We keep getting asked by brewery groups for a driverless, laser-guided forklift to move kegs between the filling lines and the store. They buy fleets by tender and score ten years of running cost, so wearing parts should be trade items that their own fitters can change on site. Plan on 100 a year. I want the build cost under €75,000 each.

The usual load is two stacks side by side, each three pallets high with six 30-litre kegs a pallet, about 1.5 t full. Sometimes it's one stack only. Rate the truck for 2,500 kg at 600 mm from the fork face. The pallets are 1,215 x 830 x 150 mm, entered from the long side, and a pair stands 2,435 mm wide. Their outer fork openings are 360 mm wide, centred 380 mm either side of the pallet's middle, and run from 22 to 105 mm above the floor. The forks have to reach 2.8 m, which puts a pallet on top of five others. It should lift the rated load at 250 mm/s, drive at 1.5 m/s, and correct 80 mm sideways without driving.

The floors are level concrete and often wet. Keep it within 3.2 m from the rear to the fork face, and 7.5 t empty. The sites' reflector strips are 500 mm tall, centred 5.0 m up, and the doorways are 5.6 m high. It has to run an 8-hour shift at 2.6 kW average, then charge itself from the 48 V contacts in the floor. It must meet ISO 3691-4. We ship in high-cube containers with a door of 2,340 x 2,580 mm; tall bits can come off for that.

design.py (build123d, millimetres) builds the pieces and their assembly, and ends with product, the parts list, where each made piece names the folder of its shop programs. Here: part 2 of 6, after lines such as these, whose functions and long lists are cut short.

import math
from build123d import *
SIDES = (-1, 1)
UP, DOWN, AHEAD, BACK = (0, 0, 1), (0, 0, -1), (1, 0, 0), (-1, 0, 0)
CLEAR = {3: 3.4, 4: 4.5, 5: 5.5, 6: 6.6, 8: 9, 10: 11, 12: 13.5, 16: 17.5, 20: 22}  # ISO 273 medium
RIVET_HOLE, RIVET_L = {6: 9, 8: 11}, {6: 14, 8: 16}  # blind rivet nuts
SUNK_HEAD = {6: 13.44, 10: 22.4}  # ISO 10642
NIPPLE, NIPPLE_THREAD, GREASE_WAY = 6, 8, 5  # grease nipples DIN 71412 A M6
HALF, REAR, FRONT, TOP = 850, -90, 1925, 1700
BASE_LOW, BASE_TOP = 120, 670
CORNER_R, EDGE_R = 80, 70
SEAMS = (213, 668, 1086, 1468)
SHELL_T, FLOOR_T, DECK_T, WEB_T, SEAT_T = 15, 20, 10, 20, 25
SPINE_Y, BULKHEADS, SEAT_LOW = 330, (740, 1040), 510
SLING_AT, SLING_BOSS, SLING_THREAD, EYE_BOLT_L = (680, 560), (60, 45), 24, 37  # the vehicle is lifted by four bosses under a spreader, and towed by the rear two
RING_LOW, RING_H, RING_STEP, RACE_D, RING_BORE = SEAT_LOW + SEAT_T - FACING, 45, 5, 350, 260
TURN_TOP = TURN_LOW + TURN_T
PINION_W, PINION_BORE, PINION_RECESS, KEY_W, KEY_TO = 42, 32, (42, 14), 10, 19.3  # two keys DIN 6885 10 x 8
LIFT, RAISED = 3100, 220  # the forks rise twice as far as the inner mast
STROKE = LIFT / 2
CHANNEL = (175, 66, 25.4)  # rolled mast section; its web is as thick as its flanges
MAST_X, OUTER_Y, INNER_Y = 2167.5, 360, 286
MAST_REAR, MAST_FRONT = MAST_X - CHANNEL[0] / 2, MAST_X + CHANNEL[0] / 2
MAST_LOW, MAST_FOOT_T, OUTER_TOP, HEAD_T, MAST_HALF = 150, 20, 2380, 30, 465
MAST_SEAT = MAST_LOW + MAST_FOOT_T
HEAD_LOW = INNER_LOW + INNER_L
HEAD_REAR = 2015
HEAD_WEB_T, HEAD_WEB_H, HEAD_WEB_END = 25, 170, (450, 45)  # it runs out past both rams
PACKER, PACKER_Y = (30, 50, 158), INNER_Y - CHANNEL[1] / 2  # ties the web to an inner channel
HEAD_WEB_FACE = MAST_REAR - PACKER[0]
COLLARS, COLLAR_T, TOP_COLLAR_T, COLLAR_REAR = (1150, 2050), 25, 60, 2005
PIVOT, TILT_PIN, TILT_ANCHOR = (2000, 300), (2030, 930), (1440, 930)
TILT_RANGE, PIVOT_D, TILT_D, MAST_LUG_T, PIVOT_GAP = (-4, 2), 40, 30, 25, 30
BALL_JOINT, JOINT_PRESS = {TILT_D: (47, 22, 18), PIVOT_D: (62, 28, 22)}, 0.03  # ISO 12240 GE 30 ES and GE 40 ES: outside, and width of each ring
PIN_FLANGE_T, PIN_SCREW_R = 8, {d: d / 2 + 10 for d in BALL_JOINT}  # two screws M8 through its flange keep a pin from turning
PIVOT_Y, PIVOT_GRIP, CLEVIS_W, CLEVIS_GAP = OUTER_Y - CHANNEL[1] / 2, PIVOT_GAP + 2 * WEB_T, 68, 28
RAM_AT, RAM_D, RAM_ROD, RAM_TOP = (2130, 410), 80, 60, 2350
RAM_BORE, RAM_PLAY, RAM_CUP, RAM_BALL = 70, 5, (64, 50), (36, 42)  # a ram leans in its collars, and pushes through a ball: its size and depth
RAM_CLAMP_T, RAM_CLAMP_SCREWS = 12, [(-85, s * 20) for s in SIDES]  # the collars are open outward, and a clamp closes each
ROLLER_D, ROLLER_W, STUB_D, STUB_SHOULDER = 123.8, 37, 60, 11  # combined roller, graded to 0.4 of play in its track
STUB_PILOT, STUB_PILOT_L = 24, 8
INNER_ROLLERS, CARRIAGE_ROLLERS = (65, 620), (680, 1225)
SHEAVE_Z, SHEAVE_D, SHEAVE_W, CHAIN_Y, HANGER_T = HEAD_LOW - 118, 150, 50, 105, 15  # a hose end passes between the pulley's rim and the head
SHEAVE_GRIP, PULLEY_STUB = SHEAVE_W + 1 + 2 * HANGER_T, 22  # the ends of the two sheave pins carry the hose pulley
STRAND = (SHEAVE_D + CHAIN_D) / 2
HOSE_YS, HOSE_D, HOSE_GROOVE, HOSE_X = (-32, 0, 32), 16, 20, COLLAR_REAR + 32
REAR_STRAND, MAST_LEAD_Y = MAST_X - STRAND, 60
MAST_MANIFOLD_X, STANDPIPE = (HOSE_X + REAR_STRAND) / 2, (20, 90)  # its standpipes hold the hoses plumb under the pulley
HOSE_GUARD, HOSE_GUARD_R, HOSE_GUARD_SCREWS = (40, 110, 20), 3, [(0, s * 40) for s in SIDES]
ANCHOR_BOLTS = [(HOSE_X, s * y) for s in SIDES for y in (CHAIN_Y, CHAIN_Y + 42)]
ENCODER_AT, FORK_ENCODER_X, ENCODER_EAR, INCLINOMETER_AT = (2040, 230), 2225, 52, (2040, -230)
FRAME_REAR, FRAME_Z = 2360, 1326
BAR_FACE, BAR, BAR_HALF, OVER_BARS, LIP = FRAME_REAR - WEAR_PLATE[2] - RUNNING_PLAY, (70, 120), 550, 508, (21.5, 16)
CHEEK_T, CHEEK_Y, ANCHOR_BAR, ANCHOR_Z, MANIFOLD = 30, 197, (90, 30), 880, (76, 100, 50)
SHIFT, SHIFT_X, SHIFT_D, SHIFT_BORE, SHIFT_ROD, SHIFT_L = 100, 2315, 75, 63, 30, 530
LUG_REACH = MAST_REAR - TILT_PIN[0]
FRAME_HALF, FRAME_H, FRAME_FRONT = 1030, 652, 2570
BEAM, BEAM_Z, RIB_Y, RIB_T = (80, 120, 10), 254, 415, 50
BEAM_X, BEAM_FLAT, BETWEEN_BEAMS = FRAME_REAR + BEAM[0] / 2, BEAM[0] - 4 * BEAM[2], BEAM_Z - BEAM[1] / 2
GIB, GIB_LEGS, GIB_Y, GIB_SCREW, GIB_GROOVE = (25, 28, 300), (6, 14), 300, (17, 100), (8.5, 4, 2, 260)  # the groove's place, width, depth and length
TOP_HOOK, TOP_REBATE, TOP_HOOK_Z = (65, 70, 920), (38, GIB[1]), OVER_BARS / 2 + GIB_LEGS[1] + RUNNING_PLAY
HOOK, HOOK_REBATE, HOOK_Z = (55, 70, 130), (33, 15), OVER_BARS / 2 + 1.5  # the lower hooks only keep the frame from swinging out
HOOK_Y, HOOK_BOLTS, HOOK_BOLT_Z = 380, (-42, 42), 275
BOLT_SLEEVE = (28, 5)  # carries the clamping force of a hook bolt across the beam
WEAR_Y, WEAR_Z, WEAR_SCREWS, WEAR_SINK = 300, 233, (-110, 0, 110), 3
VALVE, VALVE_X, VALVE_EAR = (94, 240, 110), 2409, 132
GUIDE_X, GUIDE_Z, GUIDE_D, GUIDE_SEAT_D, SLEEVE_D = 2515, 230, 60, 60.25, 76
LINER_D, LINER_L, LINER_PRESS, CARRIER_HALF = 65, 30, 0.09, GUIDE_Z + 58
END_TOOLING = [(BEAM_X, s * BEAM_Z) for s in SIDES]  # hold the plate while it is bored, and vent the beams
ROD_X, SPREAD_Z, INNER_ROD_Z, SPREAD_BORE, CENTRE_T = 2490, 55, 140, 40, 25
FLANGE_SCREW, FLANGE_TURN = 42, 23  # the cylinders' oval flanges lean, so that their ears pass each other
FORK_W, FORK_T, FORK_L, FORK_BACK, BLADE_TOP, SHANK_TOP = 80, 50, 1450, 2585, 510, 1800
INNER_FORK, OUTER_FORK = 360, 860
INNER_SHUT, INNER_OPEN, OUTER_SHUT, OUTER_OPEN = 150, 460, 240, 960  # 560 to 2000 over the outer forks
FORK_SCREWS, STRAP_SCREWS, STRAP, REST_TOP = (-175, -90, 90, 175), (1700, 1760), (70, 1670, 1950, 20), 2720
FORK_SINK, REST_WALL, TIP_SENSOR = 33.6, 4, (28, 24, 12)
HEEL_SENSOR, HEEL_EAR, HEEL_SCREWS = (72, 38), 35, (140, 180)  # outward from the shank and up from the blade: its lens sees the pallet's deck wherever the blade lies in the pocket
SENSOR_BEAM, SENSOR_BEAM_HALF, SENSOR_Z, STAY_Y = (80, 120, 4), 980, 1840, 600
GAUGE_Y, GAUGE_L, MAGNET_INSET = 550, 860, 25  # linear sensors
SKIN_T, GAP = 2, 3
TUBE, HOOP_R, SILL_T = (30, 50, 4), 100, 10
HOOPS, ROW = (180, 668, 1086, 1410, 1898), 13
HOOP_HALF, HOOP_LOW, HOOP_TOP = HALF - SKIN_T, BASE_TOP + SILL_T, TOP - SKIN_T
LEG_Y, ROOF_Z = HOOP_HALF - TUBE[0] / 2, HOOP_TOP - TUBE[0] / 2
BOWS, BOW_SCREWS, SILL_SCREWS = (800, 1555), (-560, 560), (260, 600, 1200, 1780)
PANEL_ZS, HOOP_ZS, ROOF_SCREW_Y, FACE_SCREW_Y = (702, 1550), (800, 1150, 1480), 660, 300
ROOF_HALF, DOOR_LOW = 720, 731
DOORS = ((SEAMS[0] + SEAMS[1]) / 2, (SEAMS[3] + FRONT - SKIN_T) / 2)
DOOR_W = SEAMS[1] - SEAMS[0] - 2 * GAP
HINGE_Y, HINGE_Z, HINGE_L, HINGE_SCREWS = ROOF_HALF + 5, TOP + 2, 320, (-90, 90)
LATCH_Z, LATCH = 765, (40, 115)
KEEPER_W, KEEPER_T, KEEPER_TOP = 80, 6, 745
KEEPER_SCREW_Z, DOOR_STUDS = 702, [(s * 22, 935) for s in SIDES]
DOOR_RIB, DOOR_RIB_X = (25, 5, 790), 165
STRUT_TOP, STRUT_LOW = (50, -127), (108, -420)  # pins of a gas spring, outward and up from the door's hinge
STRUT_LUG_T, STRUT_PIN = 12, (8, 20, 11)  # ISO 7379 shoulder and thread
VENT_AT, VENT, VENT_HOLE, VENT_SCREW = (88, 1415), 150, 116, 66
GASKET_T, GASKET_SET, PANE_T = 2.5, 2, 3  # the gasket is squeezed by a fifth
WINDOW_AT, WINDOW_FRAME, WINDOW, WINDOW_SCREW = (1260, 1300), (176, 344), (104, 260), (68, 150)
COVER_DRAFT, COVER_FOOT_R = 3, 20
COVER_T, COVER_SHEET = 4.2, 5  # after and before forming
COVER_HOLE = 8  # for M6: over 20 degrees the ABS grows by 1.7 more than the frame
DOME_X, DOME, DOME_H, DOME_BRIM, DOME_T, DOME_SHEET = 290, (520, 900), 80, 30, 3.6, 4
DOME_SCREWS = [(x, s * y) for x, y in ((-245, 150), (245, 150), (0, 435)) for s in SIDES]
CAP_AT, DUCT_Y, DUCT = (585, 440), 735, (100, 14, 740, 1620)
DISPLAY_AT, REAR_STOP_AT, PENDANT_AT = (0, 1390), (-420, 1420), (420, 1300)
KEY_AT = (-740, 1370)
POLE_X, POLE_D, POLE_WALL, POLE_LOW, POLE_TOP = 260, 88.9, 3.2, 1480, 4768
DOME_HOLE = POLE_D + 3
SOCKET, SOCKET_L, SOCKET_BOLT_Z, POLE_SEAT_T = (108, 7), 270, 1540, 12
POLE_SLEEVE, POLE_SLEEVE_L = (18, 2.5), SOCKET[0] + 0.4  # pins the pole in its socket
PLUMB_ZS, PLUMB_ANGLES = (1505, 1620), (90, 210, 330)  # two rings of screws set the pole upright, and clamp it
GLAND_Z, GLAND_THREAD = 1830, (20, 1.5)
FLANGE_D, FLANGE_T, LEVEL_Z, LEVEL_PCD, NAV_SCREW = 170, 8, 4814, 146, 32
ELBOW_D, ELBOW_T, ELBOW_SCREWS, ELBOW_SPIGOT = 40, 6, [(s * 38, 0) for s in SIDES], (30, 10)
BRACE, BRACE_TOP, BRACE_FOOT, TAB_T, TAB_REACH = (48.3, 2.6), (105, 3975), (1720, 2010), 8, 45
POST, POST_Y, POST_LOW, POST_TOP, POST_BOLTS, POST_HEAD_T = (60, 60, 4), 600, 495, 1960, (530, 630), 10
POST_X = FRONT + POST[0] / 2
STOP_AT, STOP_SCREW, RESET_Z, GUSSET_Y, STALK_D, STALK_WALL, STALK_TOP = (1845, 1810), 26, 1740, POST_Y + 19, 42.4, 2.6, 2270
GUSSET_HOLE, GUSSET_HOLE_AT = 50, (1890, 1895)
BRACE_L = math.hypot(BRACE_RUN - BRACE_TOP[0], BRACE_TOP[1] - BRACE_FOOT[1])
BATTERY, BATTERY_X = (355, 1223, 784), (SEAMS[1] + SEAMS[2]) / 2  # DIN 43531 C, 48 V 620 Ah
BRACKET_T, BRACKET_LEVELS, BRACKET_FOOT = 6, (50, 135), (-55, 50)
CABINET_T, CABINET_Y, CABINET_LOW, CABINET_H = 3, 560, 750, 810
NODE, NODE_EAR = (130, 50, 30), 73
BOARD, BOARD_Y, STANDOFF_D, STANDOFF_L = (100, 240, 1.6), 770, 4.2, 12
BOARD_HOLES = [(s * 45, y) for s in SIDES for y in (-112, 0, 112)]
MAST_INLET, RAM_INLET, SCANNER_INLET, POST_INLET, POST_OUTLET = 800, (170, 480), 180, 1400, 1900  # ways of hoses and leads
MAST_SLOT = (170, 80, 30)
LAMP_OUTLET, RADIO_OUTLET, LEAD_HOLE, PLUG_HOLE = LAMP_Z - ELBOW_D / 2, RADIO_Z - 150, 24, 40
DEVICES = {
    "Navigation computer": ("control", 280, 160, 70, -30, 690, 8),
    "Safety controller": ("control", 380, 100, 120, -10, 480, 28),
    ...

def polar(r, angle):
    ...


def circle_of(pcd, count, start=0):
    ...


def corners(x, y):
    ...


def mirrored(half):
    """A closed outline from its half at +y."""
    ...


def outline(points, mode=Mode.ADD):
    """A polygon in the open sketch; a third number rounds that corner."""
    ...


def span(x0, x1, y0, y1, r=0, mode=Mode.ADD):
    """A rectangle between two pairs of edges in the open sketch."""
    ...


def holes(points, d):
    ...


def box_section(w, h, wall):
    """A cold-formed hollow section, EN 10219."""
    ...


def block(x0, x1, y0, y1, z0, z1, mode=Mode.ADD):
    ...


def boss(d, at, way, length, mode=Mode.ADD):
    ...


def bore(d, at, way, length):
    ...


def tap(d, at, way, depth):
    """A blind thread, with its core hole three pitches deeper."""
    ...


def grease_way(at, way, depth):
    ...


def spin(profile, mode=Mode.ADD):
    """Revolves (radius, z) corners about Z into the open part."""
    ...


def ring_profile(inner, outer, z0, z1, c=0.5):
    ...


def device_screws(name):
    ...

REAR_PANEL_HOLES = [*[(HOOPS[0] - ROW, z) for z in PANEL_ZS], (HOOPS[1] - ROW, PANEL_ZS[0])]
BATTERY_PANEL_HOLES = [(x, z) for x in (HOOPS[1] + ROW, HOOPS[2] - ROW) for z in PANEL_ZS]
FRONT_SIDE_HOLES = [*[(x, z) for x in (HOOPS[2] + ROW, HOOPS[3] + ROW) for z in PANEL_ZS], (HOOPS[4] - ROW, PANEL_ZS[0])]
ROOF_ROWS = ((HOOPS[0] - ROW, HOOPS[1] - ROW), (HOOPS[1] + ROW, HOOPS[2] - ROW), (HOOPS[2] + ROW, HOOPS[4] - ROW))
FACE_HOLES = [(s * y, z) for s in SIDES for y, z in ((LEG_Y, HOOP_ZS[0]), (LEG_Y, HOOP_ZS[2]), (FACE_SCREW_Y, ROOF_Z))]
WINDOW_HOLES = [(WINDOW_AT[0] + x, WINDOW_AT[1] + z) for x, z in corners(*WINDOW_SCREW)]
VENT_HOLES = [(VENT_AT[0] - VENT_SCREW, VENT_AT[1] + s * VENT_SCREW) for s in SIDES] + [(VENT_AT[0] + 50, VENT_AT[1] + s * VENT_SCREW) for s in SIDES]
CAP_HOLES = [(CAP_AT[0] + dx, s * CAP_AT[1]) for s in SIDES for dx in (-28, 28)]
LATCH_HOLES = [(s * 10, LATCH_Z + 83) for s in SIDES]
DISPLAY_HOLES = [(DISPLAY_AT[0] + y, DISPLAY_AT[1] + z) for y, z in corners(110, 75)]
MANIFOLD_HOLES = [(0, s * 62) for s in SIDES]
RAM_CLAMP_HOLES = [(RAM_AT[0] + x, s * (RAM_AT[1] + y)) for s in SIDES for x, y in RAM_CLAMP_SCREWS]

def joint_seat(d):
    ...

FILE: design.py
def collar_outline():
    flange, seat, end = OUTER_Y - CHANNEL[1] + 4, RAM_D / 2 + RAM_PLAY, MAST_HALF - 10
    outline(mirrored([(COLLAR_REAR, end, 30), (MAST_REAR + 15, end), (MAST_REAR + 15, OUTER_Y), (MAST_REAR, OUTER_Y), (MAST_REAR, flange), (MAST_REAR - 13, flange - 13)]))
    for s in SIDES:
        span(RAM_AT[0] - seat, MAST_FRONT, s * (RAM_AT[1] - seat), s * (end + 2 * seat), seat, Mode.SUBTRACT)


def make_middle_collar():
    with BuildPart() as part:
        with BuildSketch():
            collar_outline()
            span(HOSE_X - 14, HOSE_X + 14, -72, 72, 13, Mode.SUBTRACT)  # hoses and leads
            holes(RAM_CLAMP_HOLES, 10)
            holes([(INCLINOMETER_AT[0], INCLINOMETER_AT[1] + s * 38) for s in SIDES], 6)
        extrude(amount=COLLAR_T)
    return part.part


def make_top_collar(blank=False):
    """It carries the pull of both chains, 18 kN each, out to the channels."""
    with BuildPart() as part:
        with BuildSketch():
            collar_outline()
            holes(ANCHOR_BOLTS, CLEAR[16])
        extrude(amount=TOP_COLLAR_T)
        for s in () if blank else SIDES:
            tap(6, (ENCODER_AT[0], ENCODER_AT[1] + s * ENCODER_EAR, TOP_COLLAR_T), DOWN, 16)
        for x, y in () if blank else RAM_CLAMP_HOLES:
            tap(10, (x, y, TOP_COLLAR_T), DOWN, 22)
    return part.part


def make_ram_clamp():
    """Drawn about the ram, with y outward. It hooks round the barrel, and its tip ends beside the channel."""
    seat, inward = RAM_D / 2 + RAM_PLAY, OUTER_Y + 10 - RAM_AT[1]
    rear, rim = RAM_CLAMP_SCREWS[0][0] - 20, seat + 18
    with BuildPart() as part:
        with BuildSketch():
            outline([(rear, inward, 10), (rim, inward, 8), (rim, rim, rim - 2), (rear, rim, 40)])
            holes([(0, 0)], 2 * seat)
            span(-seat, seat, inward, 0, mode=Mode.SUBTRACT)
            holes(RAM_CLAMP_SCREWS, CLEAR[10])
        extrude(amount=RAM_CLAMP_T / 2, both=True)
    return part.part


def make_anchor_plate():
    """The chains pull it up against the top collar, and the hoses pull their manifold up against it."""
    with BuildPart() as part:
        with BuildSketch():
            span(COLLAR_REAR, REAR_STRAND + 35, -175, 175, 20)
            span(REAR_STRAND - 14, MAST_X, -47, 47, 13, Mode.SUBTRACT)  # standpipes
            holes([(REAR_STRAND, s * CHAIN_Y) for s in SIDES], CLEAR[20])
            holes(ANCHOR_BOLTS, 16)
            holes([(MAST_MANIFOLD_X + x, y) for x, y in MANIFOLD_HOLES], 8)
        extrude(amount=COLLAR_T)
    return part.part


def make_mast_lug():
    reach = MAST_REAR - PIVOT[0]
    with BuildPart() as part:
        with BuildSketch():
            outline([(reach, -110), (reach, 110), (-48, 42, 36), (-48, -42, 36)])
            holes([(0, 0)], joint_seat(PIVOT_D))
        extrude(amount=MAST_LUG_T)
    return part.part


def make_tilt_lug():
    """The sideshift cylinder is pinned to two more of these."""
    with BuildPart() as part:
        with BuildSketch():
            outline([(LUG_REACH, -90), (LUG_REACH, 90), (-42, 34, 34), (-42, -34, 34)])
            holes([(0, 0)], joint_seat(TILT_D))
        extrude(amount=WEB_T)
    return part.part


def flanged_pin(d, length, greased, blank):
    """Its flange lies below z = 0. Grease goes from a nipple in the flange to the middle of the shank."""
    r, rim, t = d / 2 - 0.02, PIN_SCREW_R[d] + 8, PIN_FLANGE_T
    with BuildPart() as part:
        spin([(0, -t), (rim - 1, -t), (rim, 1 - t), (rim, 0), (r, 0), (r, length - 2), (r - 1, length), (0, length)])
        for s in () if blank else SIDES:
            bore(CLEAR[8], (s * PIN_SCREW_R[d], 0, -t), UP, t)
        if greased and not blank:
            grease_way((0, 0, -t), UP, t + length / 2 + 6)
            bore(4, (0, -r, length / 2), (0, 1, 0), d)
    return part.part


def make_pivot_pin(blank=False):
    return flanged_pin(PIVOT_D, PIVOT_GRIP, True, blank)


def make_tilt_pin(blank=False):
    return flanged_pin(TILT_D, CLEVIS_W, True, blank)


def make_sheave_pin(blank=False):
    return flanged_pin(PIVOT_D, SHEAVE_GRIP + PULLEY_STUB, False, blank)


def make_inner_tie():
    half = INNER_Y - CHANNEL[1]
    with BuildPart() as part:
        with BuildSketch():
            span(-half, half, 10, 230)
        extrude(amount=WEB_T)
    return part.part


def make_mast_head():
    with BuildPart() as part:
        with BuildSketch():
            outline(mirrored([(HEAD_REAR, MAST_HALF, 20), (MAST_FRONT + 12, MAST_HALF, 30), (MAST_FRONT + 12, 218), (MAST_X + 22, 218, 13)]))
            holes([(RAM_AT[0], s * RAM_AT[1]) for s in SIDES], CLEAR[16])
            holes([(MAST_X + x, y) for x, y in HOSE_GUARD_SCREWS], CLEAR[8])
        extrude(amount=HEAD_T)
    return part.part


def make_head_web():
    end, depth = HEAD_WEB_END
    with BuildPart() as part:
        with BuildSketch():
            outline([(-end, 0), (-end, -depth, 20), (-INNER_Y - 25, -HEAD_WEB_H, 60), (INNER_Y + 25, -HEAD_WEB_H, 60), (end, -depth, 20), (end, 0)])
        extrude(amount=HEAD_WEB_T)
    return part.part


def make_head_packer():
    with BuildPart() as part:
        Box(*PACKER, align=(Align.CENTER, Align.CENTER, Align.MAX))
    return part.part


def make_hose_guard():
    """Under the head, it keeps the hoses in their grooves; it comes off when one is changed."""
    w, length, t = HOSE_GUARD
    with BuildPart() as part:
        with BuildSketch(Plane.XZ):
            RectangleRounded(w, t, HOSE_GUARD_R)
        extrude(amount=length / 2, both=True)
        for x, y in HOSE_GUARD_SCREWS:
            bore(8, (x, y, t / 2), DOWN, t)
    return part.part


def make_sheave_hanger():
    rear, top = HEAD_WEB_FACE - MAST_X, HEAD_LOW - SHEAVE_Z
    with BuildPart() as part:
        with BuildSketch():
            outline([(rear, top), (rear, -42), (45, -42, 40), (45, 30, 40), (15, top)])
            holes([(0, 0)], PIVOT_D)
            holes([(s * PIN_SCREW_R[PIVOT_D], 0) for s in SIDES], 8)
        extrude(amount=HANGER_T)
    return part.part


def hose_pulley_half():
    return CHAIN_Y - SHEAVE_GRIP / 2 - 0.5


def make_hose_pulley():
    half, hole, rim, floor = hose_pulley_half(), PIVOT_D / 2 + 0.1, STRAND + 4, STRAND - HOSE_D / 2
    grooves = [(r, y + s * HOSE_GROOVE / 2) for y in HOSE_YS for r, s in ((rim, -1), (floor, -1), (floor, 1), (rim, 1))]
    with BuildPart() as part:
        spin([(hole, 1 - half), (hole + 1, -half), (rim - 1, -half), (rim, 1 - half), *grooves, (rim, half - 1), (rim - 1, half), (hole + 1, half), (hole, half - 1)])
    return part.part


def make_roller_stub():
    r, pilot, end = (STUB_D + 0.04) / 2, STUB_PILOT / 2 - 0.05, STUB_SHOULDER + 28
    with BuildPart() as part:
        spin([(0, -STUB_PILOT_L), (pilot - 1, -STUB_PILOT_L), (pilot, 1 - STUB_PILOT_L), (pilot, 0), (39, 0), (39, STUB_SHOULDER - 1), (38, STUB_SHOULDER), (r, STUB_SHOULDER), (r, end - 2), (r - 1, end), (0, end)])
    return part.part


# ---- Carriage

def make_carriage_cheek():
    rear, seat, low, high = MAST_REAR + 30, BAR_FACE - BAR[0], CARRIAGE_ROLLERS[0] - 60, HEAD_LOW - STROKE + RAISED - 5
    gap, top = OVER_BARS / 2 - BAR[1], FRAME_Z + OVER_BARS / 2 - 30
    with BuildPart() as part:
        with BuildSketch():
            outline([(rear, low, 20), (MAST_FRONT, low, 30), (seat + 20, low + 180, 60), (seat + 20, ANCHOR_Z + 60, 60), (seat, ANCHOR_Z + 120, 60),
                     (seat, FRAME_Z - gap), (BAR_FACE - 5, FRAME_Z - gap), (BAR_FACE - 5, FRAME_Z + gap), (seat, FRAME_Z + gap),
                     (seat, top), (MAST_X + 70, top, 30), (MAST_X + 32, high + 80, 60), (MAST_X + 32, high, 15), (rear, high, 20)])
            holes([(MAST_X, z) for z in CARRIAGE_ROLLERS], STUB_PILOT)
        extrude(amount=CHEEK_T)
    return part.part


def make_carriage_bar():
    (t, h), (lip_t, lip_h) = BAR, LIP
    with BuildPart() as part:
        with BuildSketch(Plane.YZ):
            outline([(0, 0), (h, 0), (h, lip_t), (h - lip_h, lip_t), (h - lip_h, t), (0, t)])  # ISO 2328 lip, its 20 degree flank left square
        extrude(amount=BAR_HALF, both=True)
    return part.part


def make_anchor_bar():
    w, t = ANCHOR_BAR
    with BuildPart() as part:
        with BuildSketch():
            Rectangle(w, 2 * CHEEK_Y - CHEEK_T)
            holes([(0, s * CHAIN_Y) for s in SIDES], CLEAR[20])
            holes(MANIFOLD_HOLES, 8)
        extrude(amount=t)
    return part.part


# ---- Attachment

def beam_tube():
    with BuildSketch() as section:
        box_section(*BEAM)
    extrude(section.sketch, amount=FRAME_HALF, both=True)


def make_frame_beam():
    """The lower beam: the load's moment presses its wear plates against the lower carriage bar."""
    w, h, wall = BEAM
    with BuildPart() as part:
        beam_tube()
        for y in (s * HOOK_Y + dy for s in SIDES for dy in HOOK_BOLTS):
            bore(BOLT_SLEEVE[0] + 0.25, (-w / 2, HOOK_BOLT_Z - BEAM_Z, y), AHEAD, w)
        for y in (s * WEAR_Y + dy for s in SIDES for dy in WEAR_SCREWS):
            bore(6, (-w / 2, WEAR_Z - BEAM_Z, y), AHEAD, wall)
    return part.part


def make_upper_beam():
    w, h, wall = BEAM
    with BuildPart() as part:
        beam_tube()
        for s in SIDES:
            bore(8, (VALVE_X - BEAM_X, h / 2, s * VALVE_EAR), (0, -1, 0), wall)
    return part.part


def make_beam_sleeve():
    with BuildPart() as part:
        round_tube(*BOLT_SLEEVE, BEAM[0])
    return part.part


def make_end_plate():
    with BuildPart() as part:
        with BuildSketch():
            span(FRAME_REAR - 12, FRAME_FRONT, -FRAME_H / 2, FRAME_H / 2, 20)
            holes([(GUIDE_X, s * GUIDE_Z) for s in SIDES], GUIDE_SEAT_D)
            holes(END_TOOLING, CLEAR[6])
        extrude(amount=WEB_T)
    return part.part


def make_centre_plate():
    beam_face = FRAME_REAR + BEAM[0]
    with BuildPart() as part:
        with BuildSketch():
            outline(mirrored([(BEAM_X - BEAM_FLAT / 2, BETWEEN_BEAMS), (beam_face, BETWEEN_BEAMS), (beam_face, GUIDE_Z + 60), (FRAME_FRONT, GUIDE_Z + 60, 40)]))
            holes([(GUIDE_X, s * GUIDE_Z) for s in SIDES], SLEEVE_D + 0.4)
            for z in (s * level for s in SIDES for level in (SPREAD_Z, INNER_ROD_Z)):
                span(ROD_X - 26, FRAME_FRONT + 40, z - 26, z + 26, 25, Mode.SUBTRACT)  # all four cylinders go in from the front
                holes([(ROD_X + u, z + v) for u, v in circle_of(2 * FLANGE_SCREW, 2, 90 + math.copysign(FLANGE_TURN, z))], 10)
        extrude(amount=CENTRE_T)
    return part.part


def make_frame_rib():
    with BuildPart() as part:
        with BuildSketch():
            Rectangle(BEAM_FLAT, RIB_T)
        extrude(amount=BETWEEN_BEAMS, both=True)
    return part.part


def make_shift_rib():
    """It reaches back past the end of the carriage bars, and takes the push of the sideshift cylinder."""
    rear = BEAM_X - BEAM_FLAT / 2
    with BuildPart() as part:
        with BuildSketch():
            outline(mirrored([(rear + BEAM_FLAT, BETWEEN_BEAMS), (rear, BETWEEN_BEAMS), (rear, 150, 20), (SHIFT_X - 25, 105, 20)]))
        extrude(amount=RIB_T)
    return part.part


def make_guide_sleeve():
    half = INNER_SHUT - FORK_W / 2 - 30
    with BuildPart() as part:
        spin(ring_profile(GUIDE_D + 0.3, SLEEVE_D, -half, half, 1))
    return part.part


def make_guide_bar():
    half = FRAME_HALF + WEB_T
    with BuildPart() as part:
        with BuildSketch():
            Circle(GUIDE_D / 2)
        extrude(amount=half, both=True)
        taps("Guide bar")
    return part.part


def make_guide_cap():
    with BuildPart() as part:
        with BuildSketch():
            Circle(GUIDE_D / 2 + 12)
            holes([(0, 0)], CLEAR[16])
        extrude(amount=6)
    return part.part


def hook_bar(size, rebate):
    """The face that lies on the beam is on x = 0, and the roof of the rebate on z = 0."""
    (w, h, length), (reach, depth) = size, rebate
    with BuildSketch(Plane.XZ) as section:
        outline([(0, 0), (0, h - depth), (-w, h - depth), (-w, -depth), (-reach, -depth), (-reach, 0)])
    extrude(section.sketch, amount=length / 2, both=True)


def make_top_hook():
    """Welded along the upper beam, it hangs the attachment on the upper carriage bar."""
    back, roof = -TOP_REBATE[0], TOP_HOOK[1] - TOP_REBATE[1]
    with BuildPart() as part:
        hook_bar(TOP_HOOK, TOP_REBATE)
        for s in SIDES:
            grease_way((back + GIB_GROOVE[0], s * GIB_Y, roof), DOWN, roof)
            for k in SIDES:
                bore(CLEAR[8], (back + GIB_SCREW[0], s * GIB_Y + k * GIB_SCREW[1], 0), UP, roof)
    return part.part


def make_hook_gib(blank=False):
    """Its thick leg slides on the lip of the carriage bar, and its thin leg behind it."""
    (w, h, length), (back_t, top_t), (groove_x, groove_w, groove_h, groove_l) = GIB, GIB_LEGS, GIB_GROOVE
    with BuildPart() as part:
        with BuildSketch(Plane.XZ):
            outline([(0, 0), (w, 0), (w, -top_t), (back_t, -top_t), (back_t, -h), (0, -h)])
        extrude(amount=length / 2, both=True)
        bore(3, (groove_x, 0, 0), DOWN, top_t)
        for s in SIDES:
            bore(8, (GIB_SCREW[0], s * GIB_SCREW[1], 0), DOWN, top_t)
        if not blank:
            with BuildSketch(Plane.XY.offset(-top_t)):
                with Locations((groove_x, 0)):
                    SlotOverall(groove_l, groove_w, rotation=90)
            extrude(amount=groove_h, mode=Mode.SUBTRACT)
    return part.part


def make_carriage_hook():
    with BuildPart() as part:
        hook_bar(HOOK, HOOK_REBATE)
        for y in HOOK_BOLTS:
            bore(16, (0, y, HOOK_BOLT_Z - HOOK_Z), BACK, HOOK[0])
    return part.part


def fork_carrier(notch_top, rod_holes):
    """Drawn about the middle between the guide bars. The notch at the back lets the other side's cylinders pass."""
    face, end, back = FORK_BACK - GUIDE_X, CARRIER_HALF, -58
    with BuildPart() as part:
        with BuildSketch():
            outline([(face, -end), (face, end), (back, end, 50), (back, notch_top), (15, notch_top, 15), (15, -INNER_ROD_Z - 28, 15), (back, -INNER_ROD_Z - 28), (back, -end, 50)])
            holes([(0, s * GUIDE_Z) for s in SIDES], LINER_D)
            for z, d in rod_holes:
                holes([(ROD_X - GUIDE_X, z)], d)
        extrude(amount=FORK_W / 2, both=True)
        for z in FORK_SCREWS:
            tap(16, (face, z, 0), BACK, 30)
        for s in SIDES:
            grease_way((0, s * end, 0), (0, -s, 0), end - GUIDE_Z)
    return part.part


def make_outer_carrier():
    return fork_carrier(10, [(SPREAD_Z, CLEAR[16]), (INNER_ROD_Z, 25)])


def make_inner_carrier():
    return fork_carrier(INNER_ROD_Z - 35, [(INNER_ROD_Z, CLEAR[16])])


def make_carrier_bush():
    """One sits at each end of a carrier's bore, and the grease comes in between them."""
    with BuildPart() as part:
        spin(ring_profile(GUIDE_D + 0.1, LINER_D + LINER_PRESS, 0, LINER_L))
    return part.part


def make_sensor_bracket():
    """Drawn outward from the middle of the shank, and up from the blade."""
    (y, z), top = HEEL_SENSOR, HEEL_SCREWS[1] + 20
    with BuildPart() as part:
        with BuildSketch():
            outline([(-20, top, 8), (-20, HEEL_SCREWS[0] - 20, 8), (y - 28, HEEL_SCREWS[0] - 20, 15), (y - 28, z - HEEL_EAR - 12, 8), (y + 28, z - HEEL_EAR - 12, 8), (y + 28, top, 40)])
            holes([(0, level) for level in HEEL_SCREWS], CLEAR[6])
            holes([(y, z + s * HEEL_EAR) for s in SIDES], 6)
        extrude(amount=BRACKET_T / 2, both=True)
    return part.part


def make_backrest_bar():
    with BuildPart() as part:
        with BuildSketch():
            box_section(FORK_T, FORK_W, REST_WALL)
        extrude(amount=REST_TOP - SHANK_TOP)
    return part.part


def make_backrest_strap():
    w, low, high, t = STRAP
    with BuildPart() as part:
        with BuildSketch():
            span(-w / 2, w / 2, low, high, 8)
            holes([(0, z) for z in STRAP_SCREWS], CLEAR[12])
            holes([(y, SENSOR_Z + z) for y, z in corners(MAGNET_INSET, 14)], 5)
        extrude(amount=t)
    return part.part


def make_beam_stay():
    with BuildPart() as part:
        with BuildSketch():
            span(-40, 40, FRAME_Z + BEAM_Z + BEAM[1] / 2, SENSOR_Z + 50)
            holes([(0, SENSOR_Z + s * 30) for s in SIDES], CLEAR[8])
        extrude(amount=WEB_T)
    return part.part


def make_sensor_beam():
    w, h, wall = SENSOR_BEAM
    with BuildPart() as part:
        with BuildSketch():
            box_section(*SENSOR_BEAM)
        extrude(amount=SENSOR_BEAM_HALF, both=True)
        for s in SIDES:
            for k in SIDES:
                bore(RIVET_HOLE[8], (-w / 2, k * 30, s * STAY_Y), AHEAD, wall)
                bore(RIVET_HOLE[6], (w / 2, 28, s * GAUGE_Y + k * 300), BACK, wall)
            bore(RIVET_HOLE[6], (-w / 2, 0, s * NODE_EAR), AHEAD, wall)
    return part.part


# ---- Upper frame

def bent_tube(height):
    """A U of the frame's tube, open toward -y, its outside from -HOOP_HALF to HOOP_HALF and up to height."""
    mid = height - TUBE[0] / 2
    with BuildLine() as path:
        FilletPolyline((-LEG_Y, 0), (-LEG_Y, mid), (LEG_Y, mid), (LEG_Y, 0), radius=HOOP_R)
    with BuildSketch(Plane((-LEG_Y, 0, 0), x_dir=AHEAD, z_dir=(0, 1, 0))) as section:
        box_section(*TUBE)
    sweep(section.sketch, path.wire())


def make_hoop():
    w, h, wall = TUBE
    with BuildPart() as part:
        bent_tube(HOOP_TOP - HOOP_LOW)
        for s in SIDES:
            for k in SIDES:
                for z in PANEL_ZS:
                    bore(RIVET_HOLE[6], (s * HOOP_HALF, z - HOOP_LOW, k * ROW), (-s, 0, 0), wall)
                bore(RIVET_HOLE[6], (s * ROOF_SCREW_Y, HOOP_TOP - HOOP_LOW, k * ROW), (0, -1, 0), wall)
                for z in HOOP_ZS:
                    bore(RIVET_HOLE[6], (s * LEG_Y, z - HOOP_LOW, k * h / 2), (0, 0, -k), wall)
            bore(RIVET_HOLE[6], (s * FACE_SCREW_Y, ROOF_Z - HOOP_LOW, h / 2), DOWN, wall)
            bore(RIVET_HOLE[8], (s * POST_Y, ROOF_Z - HOOP_LOW, h / 2), DOWN, wall)
    return part.part


def bow_depth():
    return HOOPS[0] - TUBE[1] / 2 - REAR - COVER_T


def make_rear_bow():
    with BuildPart() as part:
        bent_tube(bow_depth())
        for y in BOW_SCREWS:
            bore(RIVET_HOLE[6], (y, bow_depth(), 0), (0, -1, 0), TUBE[2])
    return part.part


def frame_ends():
    return HOOPS[0] - TUBE[1] / 2, HOOPS[-1] + TUBE[1] / 2


def make_sill():
    with BuildPart() as part:
        with BuildSketch():
            span(*frame_ends(), -TUBE[1] / 2, TUBE[1] / 2)
            holes([(x, 0) for x in SILL_SCREWS], CLEAR[10])
        extrude(amount=SILL_T)
    return part.part


def make_latch_keeper():
    """The closed door rests on it, and the cam of the latch turns behind it."""
    with BuildPart() as part:
        with BuildSketch():
            outline([(-KEEPER_W / 2, HOOP_LOW), (KEEPER_W / 2, HOOP_LOW), (KEEPER_W / 2, KEEPER_TOP, 20), (-KEEPER_W / 2, KEEPER_TOP, 20)])
            holes([(0, KEEPER_SCREW_Z)], 10)
        extrude(amount=KEEPER_T)
    return part.part


def strut_pin(outward, up):
    """A pin of a gas spring, inward from the skin and up from the floor."""
    return HALF - HINGE_Y - outward, HINGE_Z + up


def make_strut_lug():
    """It hangs from the hinge rail."""
    (y, z), rail, rail_low = strut_pin(*STRUT_TOP), HALF - ROOF_HALF + TUBE[1] / 2, HOOP_TOP - 2 * TUBE[0]
    with BuildPart() as part:
        with BuildSketch():
            outline([(rail - 16, rail_low), (rail + 16, rail_low), (rail + 16, rail_low - 20, 10), (y + 12, z - 13, 20), (y - 13, z - 13, 12), (y - 13, z + 10, 12)])
            holes([(y, z)], 6)
        extrude(amount=STRUT_LUG_T)
    return part.part


def make_hinge_rail():
    w, h, wall = TUBE
    x0, x1 = frame_ends()
    with BuildPart() as part:
        with BuildSketch(Plane.YZ.offset(x0)):
            box_section(h, w, wall)
        extrude(amount=x1 - x0)
        for x in (door + dx for door in DOORS for dx in HINGE_SCREWS):
            bore(RIVET_HOLE[6], (x, -h / 2, 0), (0, 1, 0), wall)
    return part.part


def make_pole_seat():
    with BuildPart() as part:
        with BuildSketch():
            span(HOOPS[0] - 35, HOOPS[1] + 35, -150, 150, 15)
            holes([(POLE_X, 0)], SOCKET[0] + 0.4)
            span(400, 600, -90, 90, 40, Mode.SUBTRACT)
        extrude(amount=POLE_SEAT_T)
    return part.part

def make_pole_socket():
    d, wall = SOCKET
    with BuildPart() as part:
        with BuildSketch():
            Circle(d / 2)
            holes([(0, 0)], d - 2 * wall)
        extrude(amount=SOCKET_L)
        bore(POLE_SLEEVE[0] + 0.5, (-d / 2, 0, SOCKET_BOLT_Z - POLE_LOW), AHEAD, d)
        for z in PLUMB_ZS:
            for angle in PLUMB_ANGLES:
                bore(8, (0, 0, z - POLE_LOW), polar(1, angle), d)
    return part.part


def cabinet(width, depth, height, levels, points, d):
    """A U of sheet between two hoops: the mounting face lies on z = 0, and the flanges reach toward the skin."""
    t, half = CABINET_T, width / 2
    with BuildPart() as part:
        with BuildSketch(Plane.XZ):
            outline([(-half, depth), (-half, -t, 2 * t), (half, -t, 2 * t), (half, depth), (half - t, depth), (half - t, 0, t), (t - half, 0, t), (t - half, depth)])
        extrude(amount=-height)
        for y in levels:
            bore(CLEAR[6], (-half, y, depth - 12), AHEAD, width)
        for x, y in points:
            bore(d, (x, y, 0), DOWN, t)
    return part.part


def device_cabinet(which):
    points = [(row[4] + x, row[5] + y) for name, row in DEVICES.items() if row[0] == which for x, y in device_screws(name)]
    return cabinet(HOOPS[1] - HOOPS[0] - TUBE[1], LEG_Y + 12 - CABINET_Y, CABINET_H, [z - CABINET_LOW for z in HOOP_ZS[::2]], points, RIVET_HOLE[6])


def make_control_cabinet():
    return device_cabinet("control")


def make_power_cabinet():
    return device_cabinet("power")


def make_pump_cabinet():
    return device_cabinet("pump")


BOARD_TRAY_AT = ((HOOPS[2] + HOOPS[3]) / 2, HOOP_ZS[1] - 30)
BOARD_ON_TRAY = (WINDOW_AT[0] - BOARD_TRAY_AT[0], WINDOW_AT[1] - BOARD_TRAY_AT[1])


def make_board_tray():
    levels = [z - BOARD_TRAY_AT[1] for z in HOOP_ZS[1:]]
    posts = [(BOARD_ON_TRAY[0] + x, BOARD_ON_TRAY[1] + y) for x, y in BOARD_HOLES]
    return cabinet(HOOPS[3] - HOOPS[2] - TUBE[1], LEG_Y + 12 - BOARD_Y, levels[1] + 30, levels, posts, STANDOFF_D)


def make_valve_driver_board():
    with BuildPart() as part:
        with BuildSketch():
            Rectangle(*BOARD[:2])
            holes(BOARD_HOLES, 3.2)
        extrude(amount=BOARD[2])
    return part.part


# ---- Covers and doors

def skin(x0, x1, low, reach=HALF - ROOF_HALF - 2):
    """A length of the near side's skin, with its outer face on y = 0, rolled over the top edge."""
    t = SKIN_T
    with BuildSketch(Plane.YZ.offset(x0)) as section:
        outline([(0, low), (0, TOP, EDGE_R), (reach, TOP), (reach, TOP - t), (t, TOP - t, EDGE_R - t), (t, low)])
    extrude(section.sketch, amount=x1 - x0)


def pierce(points, d):
    for x, z in points:
        bore(d, (x, 0, z), (0, 1, 0), SKIN_T)


def door_opening(x0, x1):
    block(x0, x1, 0, HALF, DOOR_LOW - GAP, TOP, Mode.SUBTRACT)


def rear_side_panel(s):
    with BuildPart() as part:
        skin(GAP, SEAMS[1] - 1, BASE_TOP + 2)
        door_opening(SEAMS[0], SEAMS[1])
        pierce(REAR_PANEL_HOLES, CLEAR[6])
        pierce([(DOORS[0], KEEPER_SCREW_Z)], CLEAR[10])
        pierce(VENT_HOLES, CLEAR[4])
        with BuildSketch(Plane.XZ):
            with Locations(VENT_AT):
                RectangleRounded(VENT_HOLE, VENT_HOLE, 5)
        extrude(amount=-SKIN_T, mode=Mode.SUBTRACT)
        if s > 0:
            mirror(about=Plane.XZ, mode=Mode.REPLACE)
    return part.part


def make_near_rear_panel():
    return rear_side_panel(-1)


def make_far_rear_panel():
    return rear_side_panel(1)


def front_side_panel(s):
    with BuildPart() as part:
        skin(SEAMS[2] + 1, FRONT - SKIN_T - 1, BASE_TOP + 2)
        door_opening(SEAMS[3], FRONT)
        pierce(FRONT_SIDE_HOLES, CLEAR[6])
        if s < 0:
            pierce(WINDOW_HOLES, CLEAR[4])
            with BuildSketch(Plane.XZ):
                with Locations(WINDOW_AT):
                    RectangleRounded(*WINDOW, 8)
            extrude(amount=-SKIN_T, mode=Mode.SUBTRACT)
        else:
            mirror(about=Plane.XZ, mode=Mode.REPLACE)
    return part.part


def make_near_front_panel():
    return front_side_panel(-1)


def make_far_front_panel():
    return front_side_panel(1)


def make_battery_panel():
    half = (SEAMS[2] - SEAMS[1]) / 2 - 0.5
    with BuildPart() as part:
        skin(-half, half, BASE_TOP + 2)
        pierce([(x - BATTERY_X, z) for x, z in BATTERY_PANEL_HOLES], CLEAR[6])
    return part.part


def make_door():
    with BuildPart() as part:
        skin(-DOOR_W / 2, DOOR_W / 2, DOOR_LOW, HALF - HINGE_Y - 6)
        pierce(LATCH_HOLES, CLEAR[4])
        pierce(DOOR_STUDS, CLEAR[6])
        block(-12, 12, 0, SKIN_T, LATCH_Z - 10, LATCH_Z + 70, Mode.SUBTRACT)
        for x in HINGE_SCREWS:
            bore(CLEAR[6], (x, HALF - HINGE_Y - 22, TOP), DOWN, SKIN_T)
    return part.part


def make_door_rib():
    """Drawn inward from the skin, and up. It carries the push of the gas spring round the top edge to the hinge."""
    depth, t, low = DOOR_RIB
    inner, end = SKIN_T + depth, HALF - HINGE_Y - 10
    with BuildPart() as part:
        with BuildSketch():
            outline([(SKIN_T, low), (SKIN_T + 8, low), (inner, low + 60, 20), (inner, TOP - inner, EDGE_R - inner), (end, TOP - inner, 10), (end, HOOP_TOP), (SKIN_T, HOOP_TOP, EDGE_R - SKIN_T)])
            holes([strut_pin(*STRUT_LOW)], CLEAR[6])
        extrude(amount=t)
    return part.part


def roof_outline(x0, x1, rows):
    span(x0, x1, -ROOF_HALF, ROOF_HALF)
    holes([(x, s * ROOF_SCREW_Y) for x in rows for s in SIDES], CLEAR[6])


def make_rear_roof():
    with BuildPart() as part:
        with BuildSketch():
            roof_outline(GAP, SEAMS[1] - 1, ROOF_ROWS[0])
            holes([(POLE_X, 0)], SOCKET[0] + 8)
            holes([(DOME_X + x, y) for x, y in DOME_SCREWS], RIVET_HOLE[6])
            holes(CAP_HOLES, CLEAR[4])
        extrude(amount=SKIN_T)
    return part.part


def make_middle_roof():
    with BuildPart() as part:
        with BuildSketch():
            roof_outline(SEAMS[1] + 0.5, SEAMS[2] - 0.5, ROOF_ROWS[1])
        extrude(amount=SKIN_T)
    return part.part


def make_front_roof():
    with BuildPart() as part:
        with BuildSketch():
            roof_outline(SEAMS[2] + 1, FRONT - SKIN_T - 1, ROOF_ROWS[2])
        extrude(amount=SKIN_T)
    return part.part


def make_front_panel():
    with BuildPart() as part:
        with BuildSketch():
            outline([(-HALF, BASE_TOP + 2), (HALF, BASE_TOP + 2), (HALF, TOP, EDGE_R), (-HALF, TOP, EDGE_R)])
            holes(FACE_HOLES, 7)  # ISO 273 coarse
            holes([(s * POST_Y, ROOF_Z) for s in SIDES], CLEAR[8])
            with Locations(*[(s * SPINE_Y, TILT_PIN[1]) for s in SIDES]):
                RectangleRounded(110, 120, 20, mode=Mode.SUBTRACT)
            with Locations((0, MAST_INLET)):
                RectangleRounded(*MAST_SLOT, mode=Mode.SUBTRACT)  # hoses and leads to the mast
            holes([(s * POST_Y, POST_INLET) for s in SIDES], 30)  # leads into the posts
        extrude(amount=SKIN_T)
    return part.part


def make_front_rib():
    w, h, low, high = DUCT
    t = SKIN_T
    with BuildPart() as part:
        with BuildSketch():
            outline(mirrored([(0, w / 2), (h, w / 2, 2 * t)]) + mirrored([(0, t - w / 2), (h - t, t - w / 2, t)]))
        extrude(amount=high - low)
    return part.part


def cover_body(wall, skirt=0):
    """The rear cover, or with wall the room inside it: z runs from its rim to the rear, x across, y up. The skirt reaches on beyond the rim."""
    inset = wall / math.cos(math.radians(COVER_DRAFT)) - skirt * math.tan(math.radians(COVER_DRAFT))
    with BuildPart(mode=Mode.PRIVATE) as body:
        with BuildSketch(Plane.XY.offset(-skirt)):
            span(inset - HALF, HALF - inset, BASE_TOP + 2 + inset, TOP - inset)
        extrude(amount=skirt - REAR - wall, taper=COVER_DRAFT)
        fillet([e for e in body.edges() if e.center().Z > 0 and e.center().Y > BASE_TOP + 50], EDGE_R - wall)
        fillet([e for e in body.edges() if e.center().Z > 0 and e.center().Y < BASE_TOP + 50], COVER_FOOT_R - wall)
    return body.part


def make_rear_cover():
    with BuildPart() as part:
        add(cover_body(0))
        add(cover_body(COVER_T), mode=Mode.SUBTRACT)
        for points, d in (([(y, z) for y in BOW_SCREWS for z in BOWS], COVER_HOLE), ([DISPLAY_AT, REAR_STOP_AT, PENDANT_AT, KEY_AT], 22.5),
                          ([(REAR_STOP_AT[0] + s * STOP_SCREW, REAR_STOP_AT[1]) for s in SIDES] + DISPLAY_HOLES, CLEAR[6])):
            for y, z in points:
                bore(d, (-y, z, -REAR), DOWN, COVER_T)
    return part.part


def dome_body(wall, mode=Mode.ADD):
    """The dome's crown, or with wall the room inside it."""
    sections, low = [], 0 if wall else DOME_T - 1
    for share, inset in ((0, 0), (0.35, 20), (0.7, 58), (0.92, 108), (1, 160)):
        w, length = (v - 2 * (DOME_BRIM + inset + 0.8 * wall * (1 - share)) for v in DOME)
        with BuildSketch(Plane.XY.offset(low + (DOME_H - wall - low) * share)) as section:
            RectangleRounded(w, length, w * 0.42)
        sections.append(section.sketch)
    loft(sections, mode=mode)


def make_pole_dome():
    with BuildPart() as part:
        with BuildSketch():
            RectangleRounded(*DOME, 210)
        extrude(amount=DOME_T)
        dome_body(0)
        dome_body(DOME_T, Mode.SUBTRACT)
        bore(DOME_HOLE, (POLE_X - DOME_X, 0, 0), UP, DOME_H)
        for x, y in DOME_SCREWS:
            bore(COVER_HOLE, (x, y, 0), UP, DOME_T)
    return part.part


def window_plate(margin, t, hole_d, opening=True):
    with BuildPart() as part:
        with BuildSketch():
            RectangleRounded(WINDOW_FRAME[0] + 2 * margin, WINDOW_FRAME[1] + 2 * margin, 25 + margin)
            holes(corners(*WINDOW_SCREW), hole_d)
            if opening:
                RectangleRounded(*WINDOW, 8, mode=Mode.SUBTRACT)
        extrude(amount=t)
    return part.part


def make_window_frame():
    return window_plate(0, 6, 4)


def make_window_gasket():
    return window_plate(7, GASKET_T, CLEAR[4])


def make_window_pane():
    return window_plate(0, PANE_T, CLEAR[5], opening=False)


# ---- Pole, braces and posts

def round_tube(d, wall, length):
    with BuildSketch() as section:
        Circle(d / 2)
        holes([(0, 0)], d - 2 * wall)
    extrude(section.sketch, amount=length)


def make_pole():
    with BuildPart() as part:
        round_tube(POLE_D, POLE_WALL, POLE_TOP - POLE_LOW)
        bore(POLE_SLEEVE[0] + 0.5, (-POLE_D / 2, 0, SOCKET_BOLT_Z - POLE_LOW), AHEAD, POLE_D)
        bore(LEAD_HOLE, (0, -POLE_D / 2, LAMP_OUTLET - POLE_LOW), (0, 1, 0), POLE_D)  # leads of the lamps
        for dz, _ in ELBOW_SCREWS:
            bore(RIVET_HOLE[6], (0, -POLE_D / 2, LAMP_OUTLET + dz - POLE_LOW), (0, 1, 0), POLE_D)
        bore(LEAD_HOLE, (0, 0, RADIO_OUTLET - POLE_LOW), AHEAD, POLE_D)  # lead of the radio
        bore(GLAND_THREAD[0], (0, 0, GLAND_Z - POLE_LOW), AHEAD, POLE_D)
    return part.part


def make_pole_sleeve():
    with BuildPart() as part:
        round_tube(*POLE_SLEEVE, POLE_SLEEVE_L)
    return part.part


def make_pole_flange():
    with BuildPart() as part:
        with BuildSketch():
            Circle(FLANGE_D / 2)
            holes([(0, 0)], 50)
            holes(circle_of(LEVEL_PCD, 3), 8)
        extrude(amount=FLANGE_T)
    return part.part


def make_levelling_plate():
    with BuildPart() as part:
        with BuildSketch():
            Circle(FLANGE_D / 2 + 2)
            holes(circle_of(LEVEL_PCD, 3), CLEAR[8])
            holes(corners(NAV_SCREW, NAV_SCREW), CLEAR[6])
        extrude(amount=FLANGE_T)
    return part.part


def make_brace_collar():
    with BuildPart() as part:
        with BuildSketch():
            Circle(POLE_D / 2 + 14)
            holes([(0, 0)], POLE_D + 0.4)
        extrude(amount=TAB_T)
    return part.part


def make_pole_lug():
    with BuildPart() as part:
        with BuildSketch():
            outline([(POLE_D / 2 - BRACE_TOP[0], -22), (22, -22, 18), (22, 22, 18), (POLE_D / 2 - BRACE_TOP[0], 22)])
            holes([(0, 0)], CLEAR[12])
        extrude(amount=TAB_T)
    return part.part


def make_post_lug():
    low = POST_TOP + POST_HEAD_T - BRACE_FOOT[1]
    with BuildPart() as part:
        with BuildSketch():
            outline([(-22, low), (40, low), (20, 20, 16), (-22, 20, 18)])
            holes([(0, 0)], CLEAR[12])
        extrude(amount=TAB_T)
    return part.part


def make_brace():
    with BuildPart() as part:
        round_tube(*BRACE, BRACE_L - 2 * TAB_REACH)
    return part.part


def make_brace_tab():
    inside = BRACE[0] / 2 - BRACE[1]
    tongue = math.sqrt(inside ** 2 - (TAB_T / 2) ** 2) - 0.2
    with BuildPart() as part:
        with BuildSketch():
            outline(mirrored([(TAB_REACH + 40, tongue), (TAB_REACH, tongue), (TAB_REACH, BRACE[0] / 2), (-22, BRACE[0] / 2, 20)]))
            holes([(0, 0)], CLEAR[12])
        extrude(amount=TAB_T / 2, both=True)
    return part.part


def make_front_post():
    w, h, wall = POST
    with BuildPart() as part:
        with BuildSketch():
            box_section(*POST)
        extrude(amount=POST_TOP - POST_LOW)
        for z, d in [(z, CLEAR[12]) for z in POST_BOLTS] + [(ROOF_Z, CLEAR[8]), (POST_INLET, LEAD_HOLE), (POST_OUTLET, LEAD_HOLE)]:
            bore(d, (-w / 2, 0, z - POST_LOW), AHEAD, wall)
        for z in (*POST_BOLTS, ROOF_Z, POST_INLET):  # the screws go in through the front wall, and clamp the rear one
            bore(LEAD_HOLE, (w / 2, 0, z - POST_LOW), BACK, wall)
        for z in (730, 1620):
            bore(RIVET_HOLE[6], (w / 2, 0, z - POST_LOW), BACK, wall)
    return part.part


def make_post_head():
    with BuildPart() as part:
        with BuildSketch():
            span(BRACE_FOOT[0] - 45, FRONT + POST[0] + 8, -45, 45, 10)
            holes([(POST_X, 0)], 26)
        extrude(amount=POST_HEAD_T)
    return part.part


def make_post_gusset():
    with BuildPart() as part:
        with BuildSketch():
            outline([(STOP_AT[0] - 55, POST_TOP), (STOP_AT[0] - 55, TOP + 10, 8), (FRONT, TOP + 10), (FRONT, POST_TOP)])
            holes([(STOP_AT[0] + s * STOP_SCREW, STOP_AT[1]) for s in SIDES], CLEAR[6])
            holes([STOP_AT], 16)
            holes([GUSSET_HOLE_AT], GUSSET_HOLE)
            holes([(STOP_AT[0], RESET_Z)], 22.5)
        extrude(amount=6)
    return part.part


def make_sensor_stalk():
    with BuildPart() as part:
        round_tube(STALK_D, STALK_WALL, STALK_TOP - POST_TOP - POST_HEAD_T)
    return part.part


def make_stalk_plate():
    with BuildPart() as part:
        with BuildSketch():
            span(-120, 30, -32, 32, 10)
            holes([(0, 0)], GLAND_THREAD[0])
            holes([(-75 + s * 22, 0) for s in SIDES], CLEAR[5])
        extrude(amount=4)
    return part.part


# ---- Standard parts

HEX = {6: (10, 4, 5.2), 8: (13, 5.3, 6.8), 10: (16, 6.4, 8.4), 12: (18, 7.5, 10.8), 16: (24, 10, 14.8), 20: (30, 12.5, 18)}  # across flats, head, nut
CAP_HEAD = {3: 5.5, 4: 7, 5: 8.5, 6: 10, 8: 13, 10: 16, 12: 18, 16: 24}
BUTTON_HEAD = {6: 10.5, 10: 17.5}
WIDE_WASHER = {6: (6.4, 18, 1.6), 12: (13, 37, 3), 20: (21, 60, 4)}  # ISO 7093


def hexagon(across, z, height, mode=Mode.ADD):
    with BuildSketch(Plane.XY.offset(z)) as section:
        RegularPolygon(across / 2, 6, major_radius=False)
    extrude(section.sketch, amount=height, mode=mode)


def cap_screw(d, length):
    with BuildPart() as part:
        spin([(0, -length), (d / 2, -length), (d / 2, 0), (CAP_HEAD[d] / 2, 0), (CAP_HEAD[d] / 2, d), (0, d)])
        hexagon(0.8 * d, d, -0.55 * d, Mode.SUBTRACT)
    return part.part


def button_screw(d, length):
    r, h = BUTTON_HEAD[d] / 2, 0.55 * d
    with BuildPart() as part:
        spin([(0, -length), (d / 2, -length), (d / 2, 0), (r, 0), (r, 0.15 * h), (0.8 * r, 0.65 * h), (0.45 * r, h), (0, h)])
        hexagon(0.6 * d, h, -0.6 * h, Mode.SUBTRACT)
    return part.part


def sunk_screw(d, length):
    r = SUNK_HEAD.get(d, FORK_SINK) / 2
    with BuildPart() as part:
        spin([(0, -length), (d / 2, -length), (d / 2, d / 2 - r), (r, 0), (0, 0)])
        hexagon(0.625 * d, 0, -0.3 * d, Mode.SUBTRACT)
    return part.part


def hex_bolt(d, length):
    with BuildPart() as part:
        hexagon(HEX[d][0], 0, HEX[d][1])
        boss(d, (0, 0, 0), DOWN, length)
    return part.part


def nut(d, height=None):
    with BuildPart() as part:
        hexagon(HEX[d][0], 0, height or HEX[d][2])
        bore(d, (0, 0, 0), UP, 2 * d)
    return part.part


def stud(d, length):
    with BuildPart() as part:
        boss(d, (0, 0, 0), DOWN, length)
    return part.part


def ring(inner, outer, height):
    with BuildPart() as part:
        round_tube(outer, (outer - inner) / 2, height)
    return part.part


def turned(profile):
    with BuildPart() as part:
        spin(profile)
    return part.part


def rivet_nut(d):
    """Its thin head lies flush on z = 0."""
    return turned(ring_profile(d, RIVET_HOLE[d], -RIVET_L[d], 0, 0.2))


def shoulder_screw():
    """Its shoulder stands on z = 0."""
    d, shoulder, thread_l = STRUT_PIN
    with BuildPart() as part:
        spin([(0, -thread_l), (3, -thread_l), (3, 0), (d / 2, 0), (d / 2, shoulder), (6.5, shoulder), (6.5, shoulder + 5.5), (0, shoulder + 5.5)])
        hexagon(4, shoulder + 5.5, -3.3, Mode.SUBTRACT)
    return part.part


def dowel(d, length):
    return turned([(0, 0), (d / 2 - 0.5, 0), (d / 2, 2), (d / 2, length - 2), (d / 2 - 0.5, length), (0, length)])


def make_grease_nipple():
    with BuildPart() as part:
        spin([(0, -5.5), (NIPPLE / 2, -5.5), (NIPPLE / 2, 3), (2.2, 5.5), (3.25, 7.5), (2.4, 10), (0, 10)])
        hexagon(7, 0, 3)
    return part.part


def make_blank_gland():
    with BuildPart() as part:
        spin([(0, -6), (GLAND_THREAD[0] / 2, -6), (GLAND_THREAD[0] / 2, 5), (11.5, 5), (11.5, 24, 7), (0, 24)])
        hexagon(24, 0, 5)
    return part.part


def make_stalk_gland():
    with BuildPart() as part:
        add(make_blank_gland())
        bore(7, (0, 0, -6), UP, 30)
    return part.part


def make_lifting_eye():
    """It swivels about its bolt, and its ring hangs toward -x; here it is one piece."""
    with BuildPart() as part:
        spin([(0, -EYE_BOLT_L), (SLING_THREAD / 2, -EYE_BOLT_L), (SLING_THREAD / 2, 0), (29, 0), (29, 10), (24, 10), (24, 42), (0, 42)])
        hexagon(36, 42, 15)
        with Locations((-48, 0, 24)):
            Torus(42, 9)
    return part.part


def make_lifting_plug():
    with BuildPart() as part:
        spin([(0, -15), (SLING_THREAD / 2, -15), (SLING_THREAD / 2, 0), (16, 0), (15, 2), (0, 2)])
        hexagon(10, 2, -8, Mode.SUBTRACT)
    return part.part


def ball_joint(d):
    """A spherical plain bearing about its middle; its two rings are one piece here."""
    outside, inner_w, outer_w = BALL_JOINT[d]
    return turned(mirrored([(d / 2, inner_w / 2 - 0.6), (d / 2 + 0.6, inner_w / 2), (d / 2 + 2.2, inner_w / 2), (d / 2 + 3.5, outer_w / 2), (outside / 2 - 0.6, outer_w / 2), (outside / 2, outer_w / 2 - 0.6)]))


def cable_bush(d, length):
    """A rubber grommet, 0.6 larger than its hole."""
    r = d / 2
    return turned([(r - 2, -length), (r - 0.5, -length), (r + 0.3, 1 - length), (r + 0.3, 0), (r + 2, 0), (r + 2, 1.5), (r - 2, 1.5, 1)])


def make_slot_edging():
    """A rubber edging, 0.6 larger than its slot."""
    w, h, r = MAST_SLOT
    with BuildPart() as part:
        for grow, height in ((0.3, -5), (4, 1.5)):
            with BuildSketch():
                RectangleRounded(w + 2 * grow, h + 2 * grow, r + grow)
                RectangleRounded(w - 4, h - 4, r - 2, mode=Mode.SUBTRACT)
            extrude(amount=height)
    return part.part


# ---- Bought units, drawn by their outsides and mounting faces

PINION_LOW = RING_LOW + 4
RAM_L, RAM_GLAND = RAM_TOP - MAST_SEAT, 60
TILT_L = TILT_PIN[0] - TILT_ANCHOR[0]
RAM_HEAD = HEAD_LOW - MAST_SEAT
SPREAD_REACH, INNER_REACH = (y - FORK_W / 2 - CENTRE_T / 2 for y in (OUTER_FORK, INNER_FORK))
SHAFT_END = PINION_LOW + PINION_RECESS[1] + 0.5 - TURN_TOP
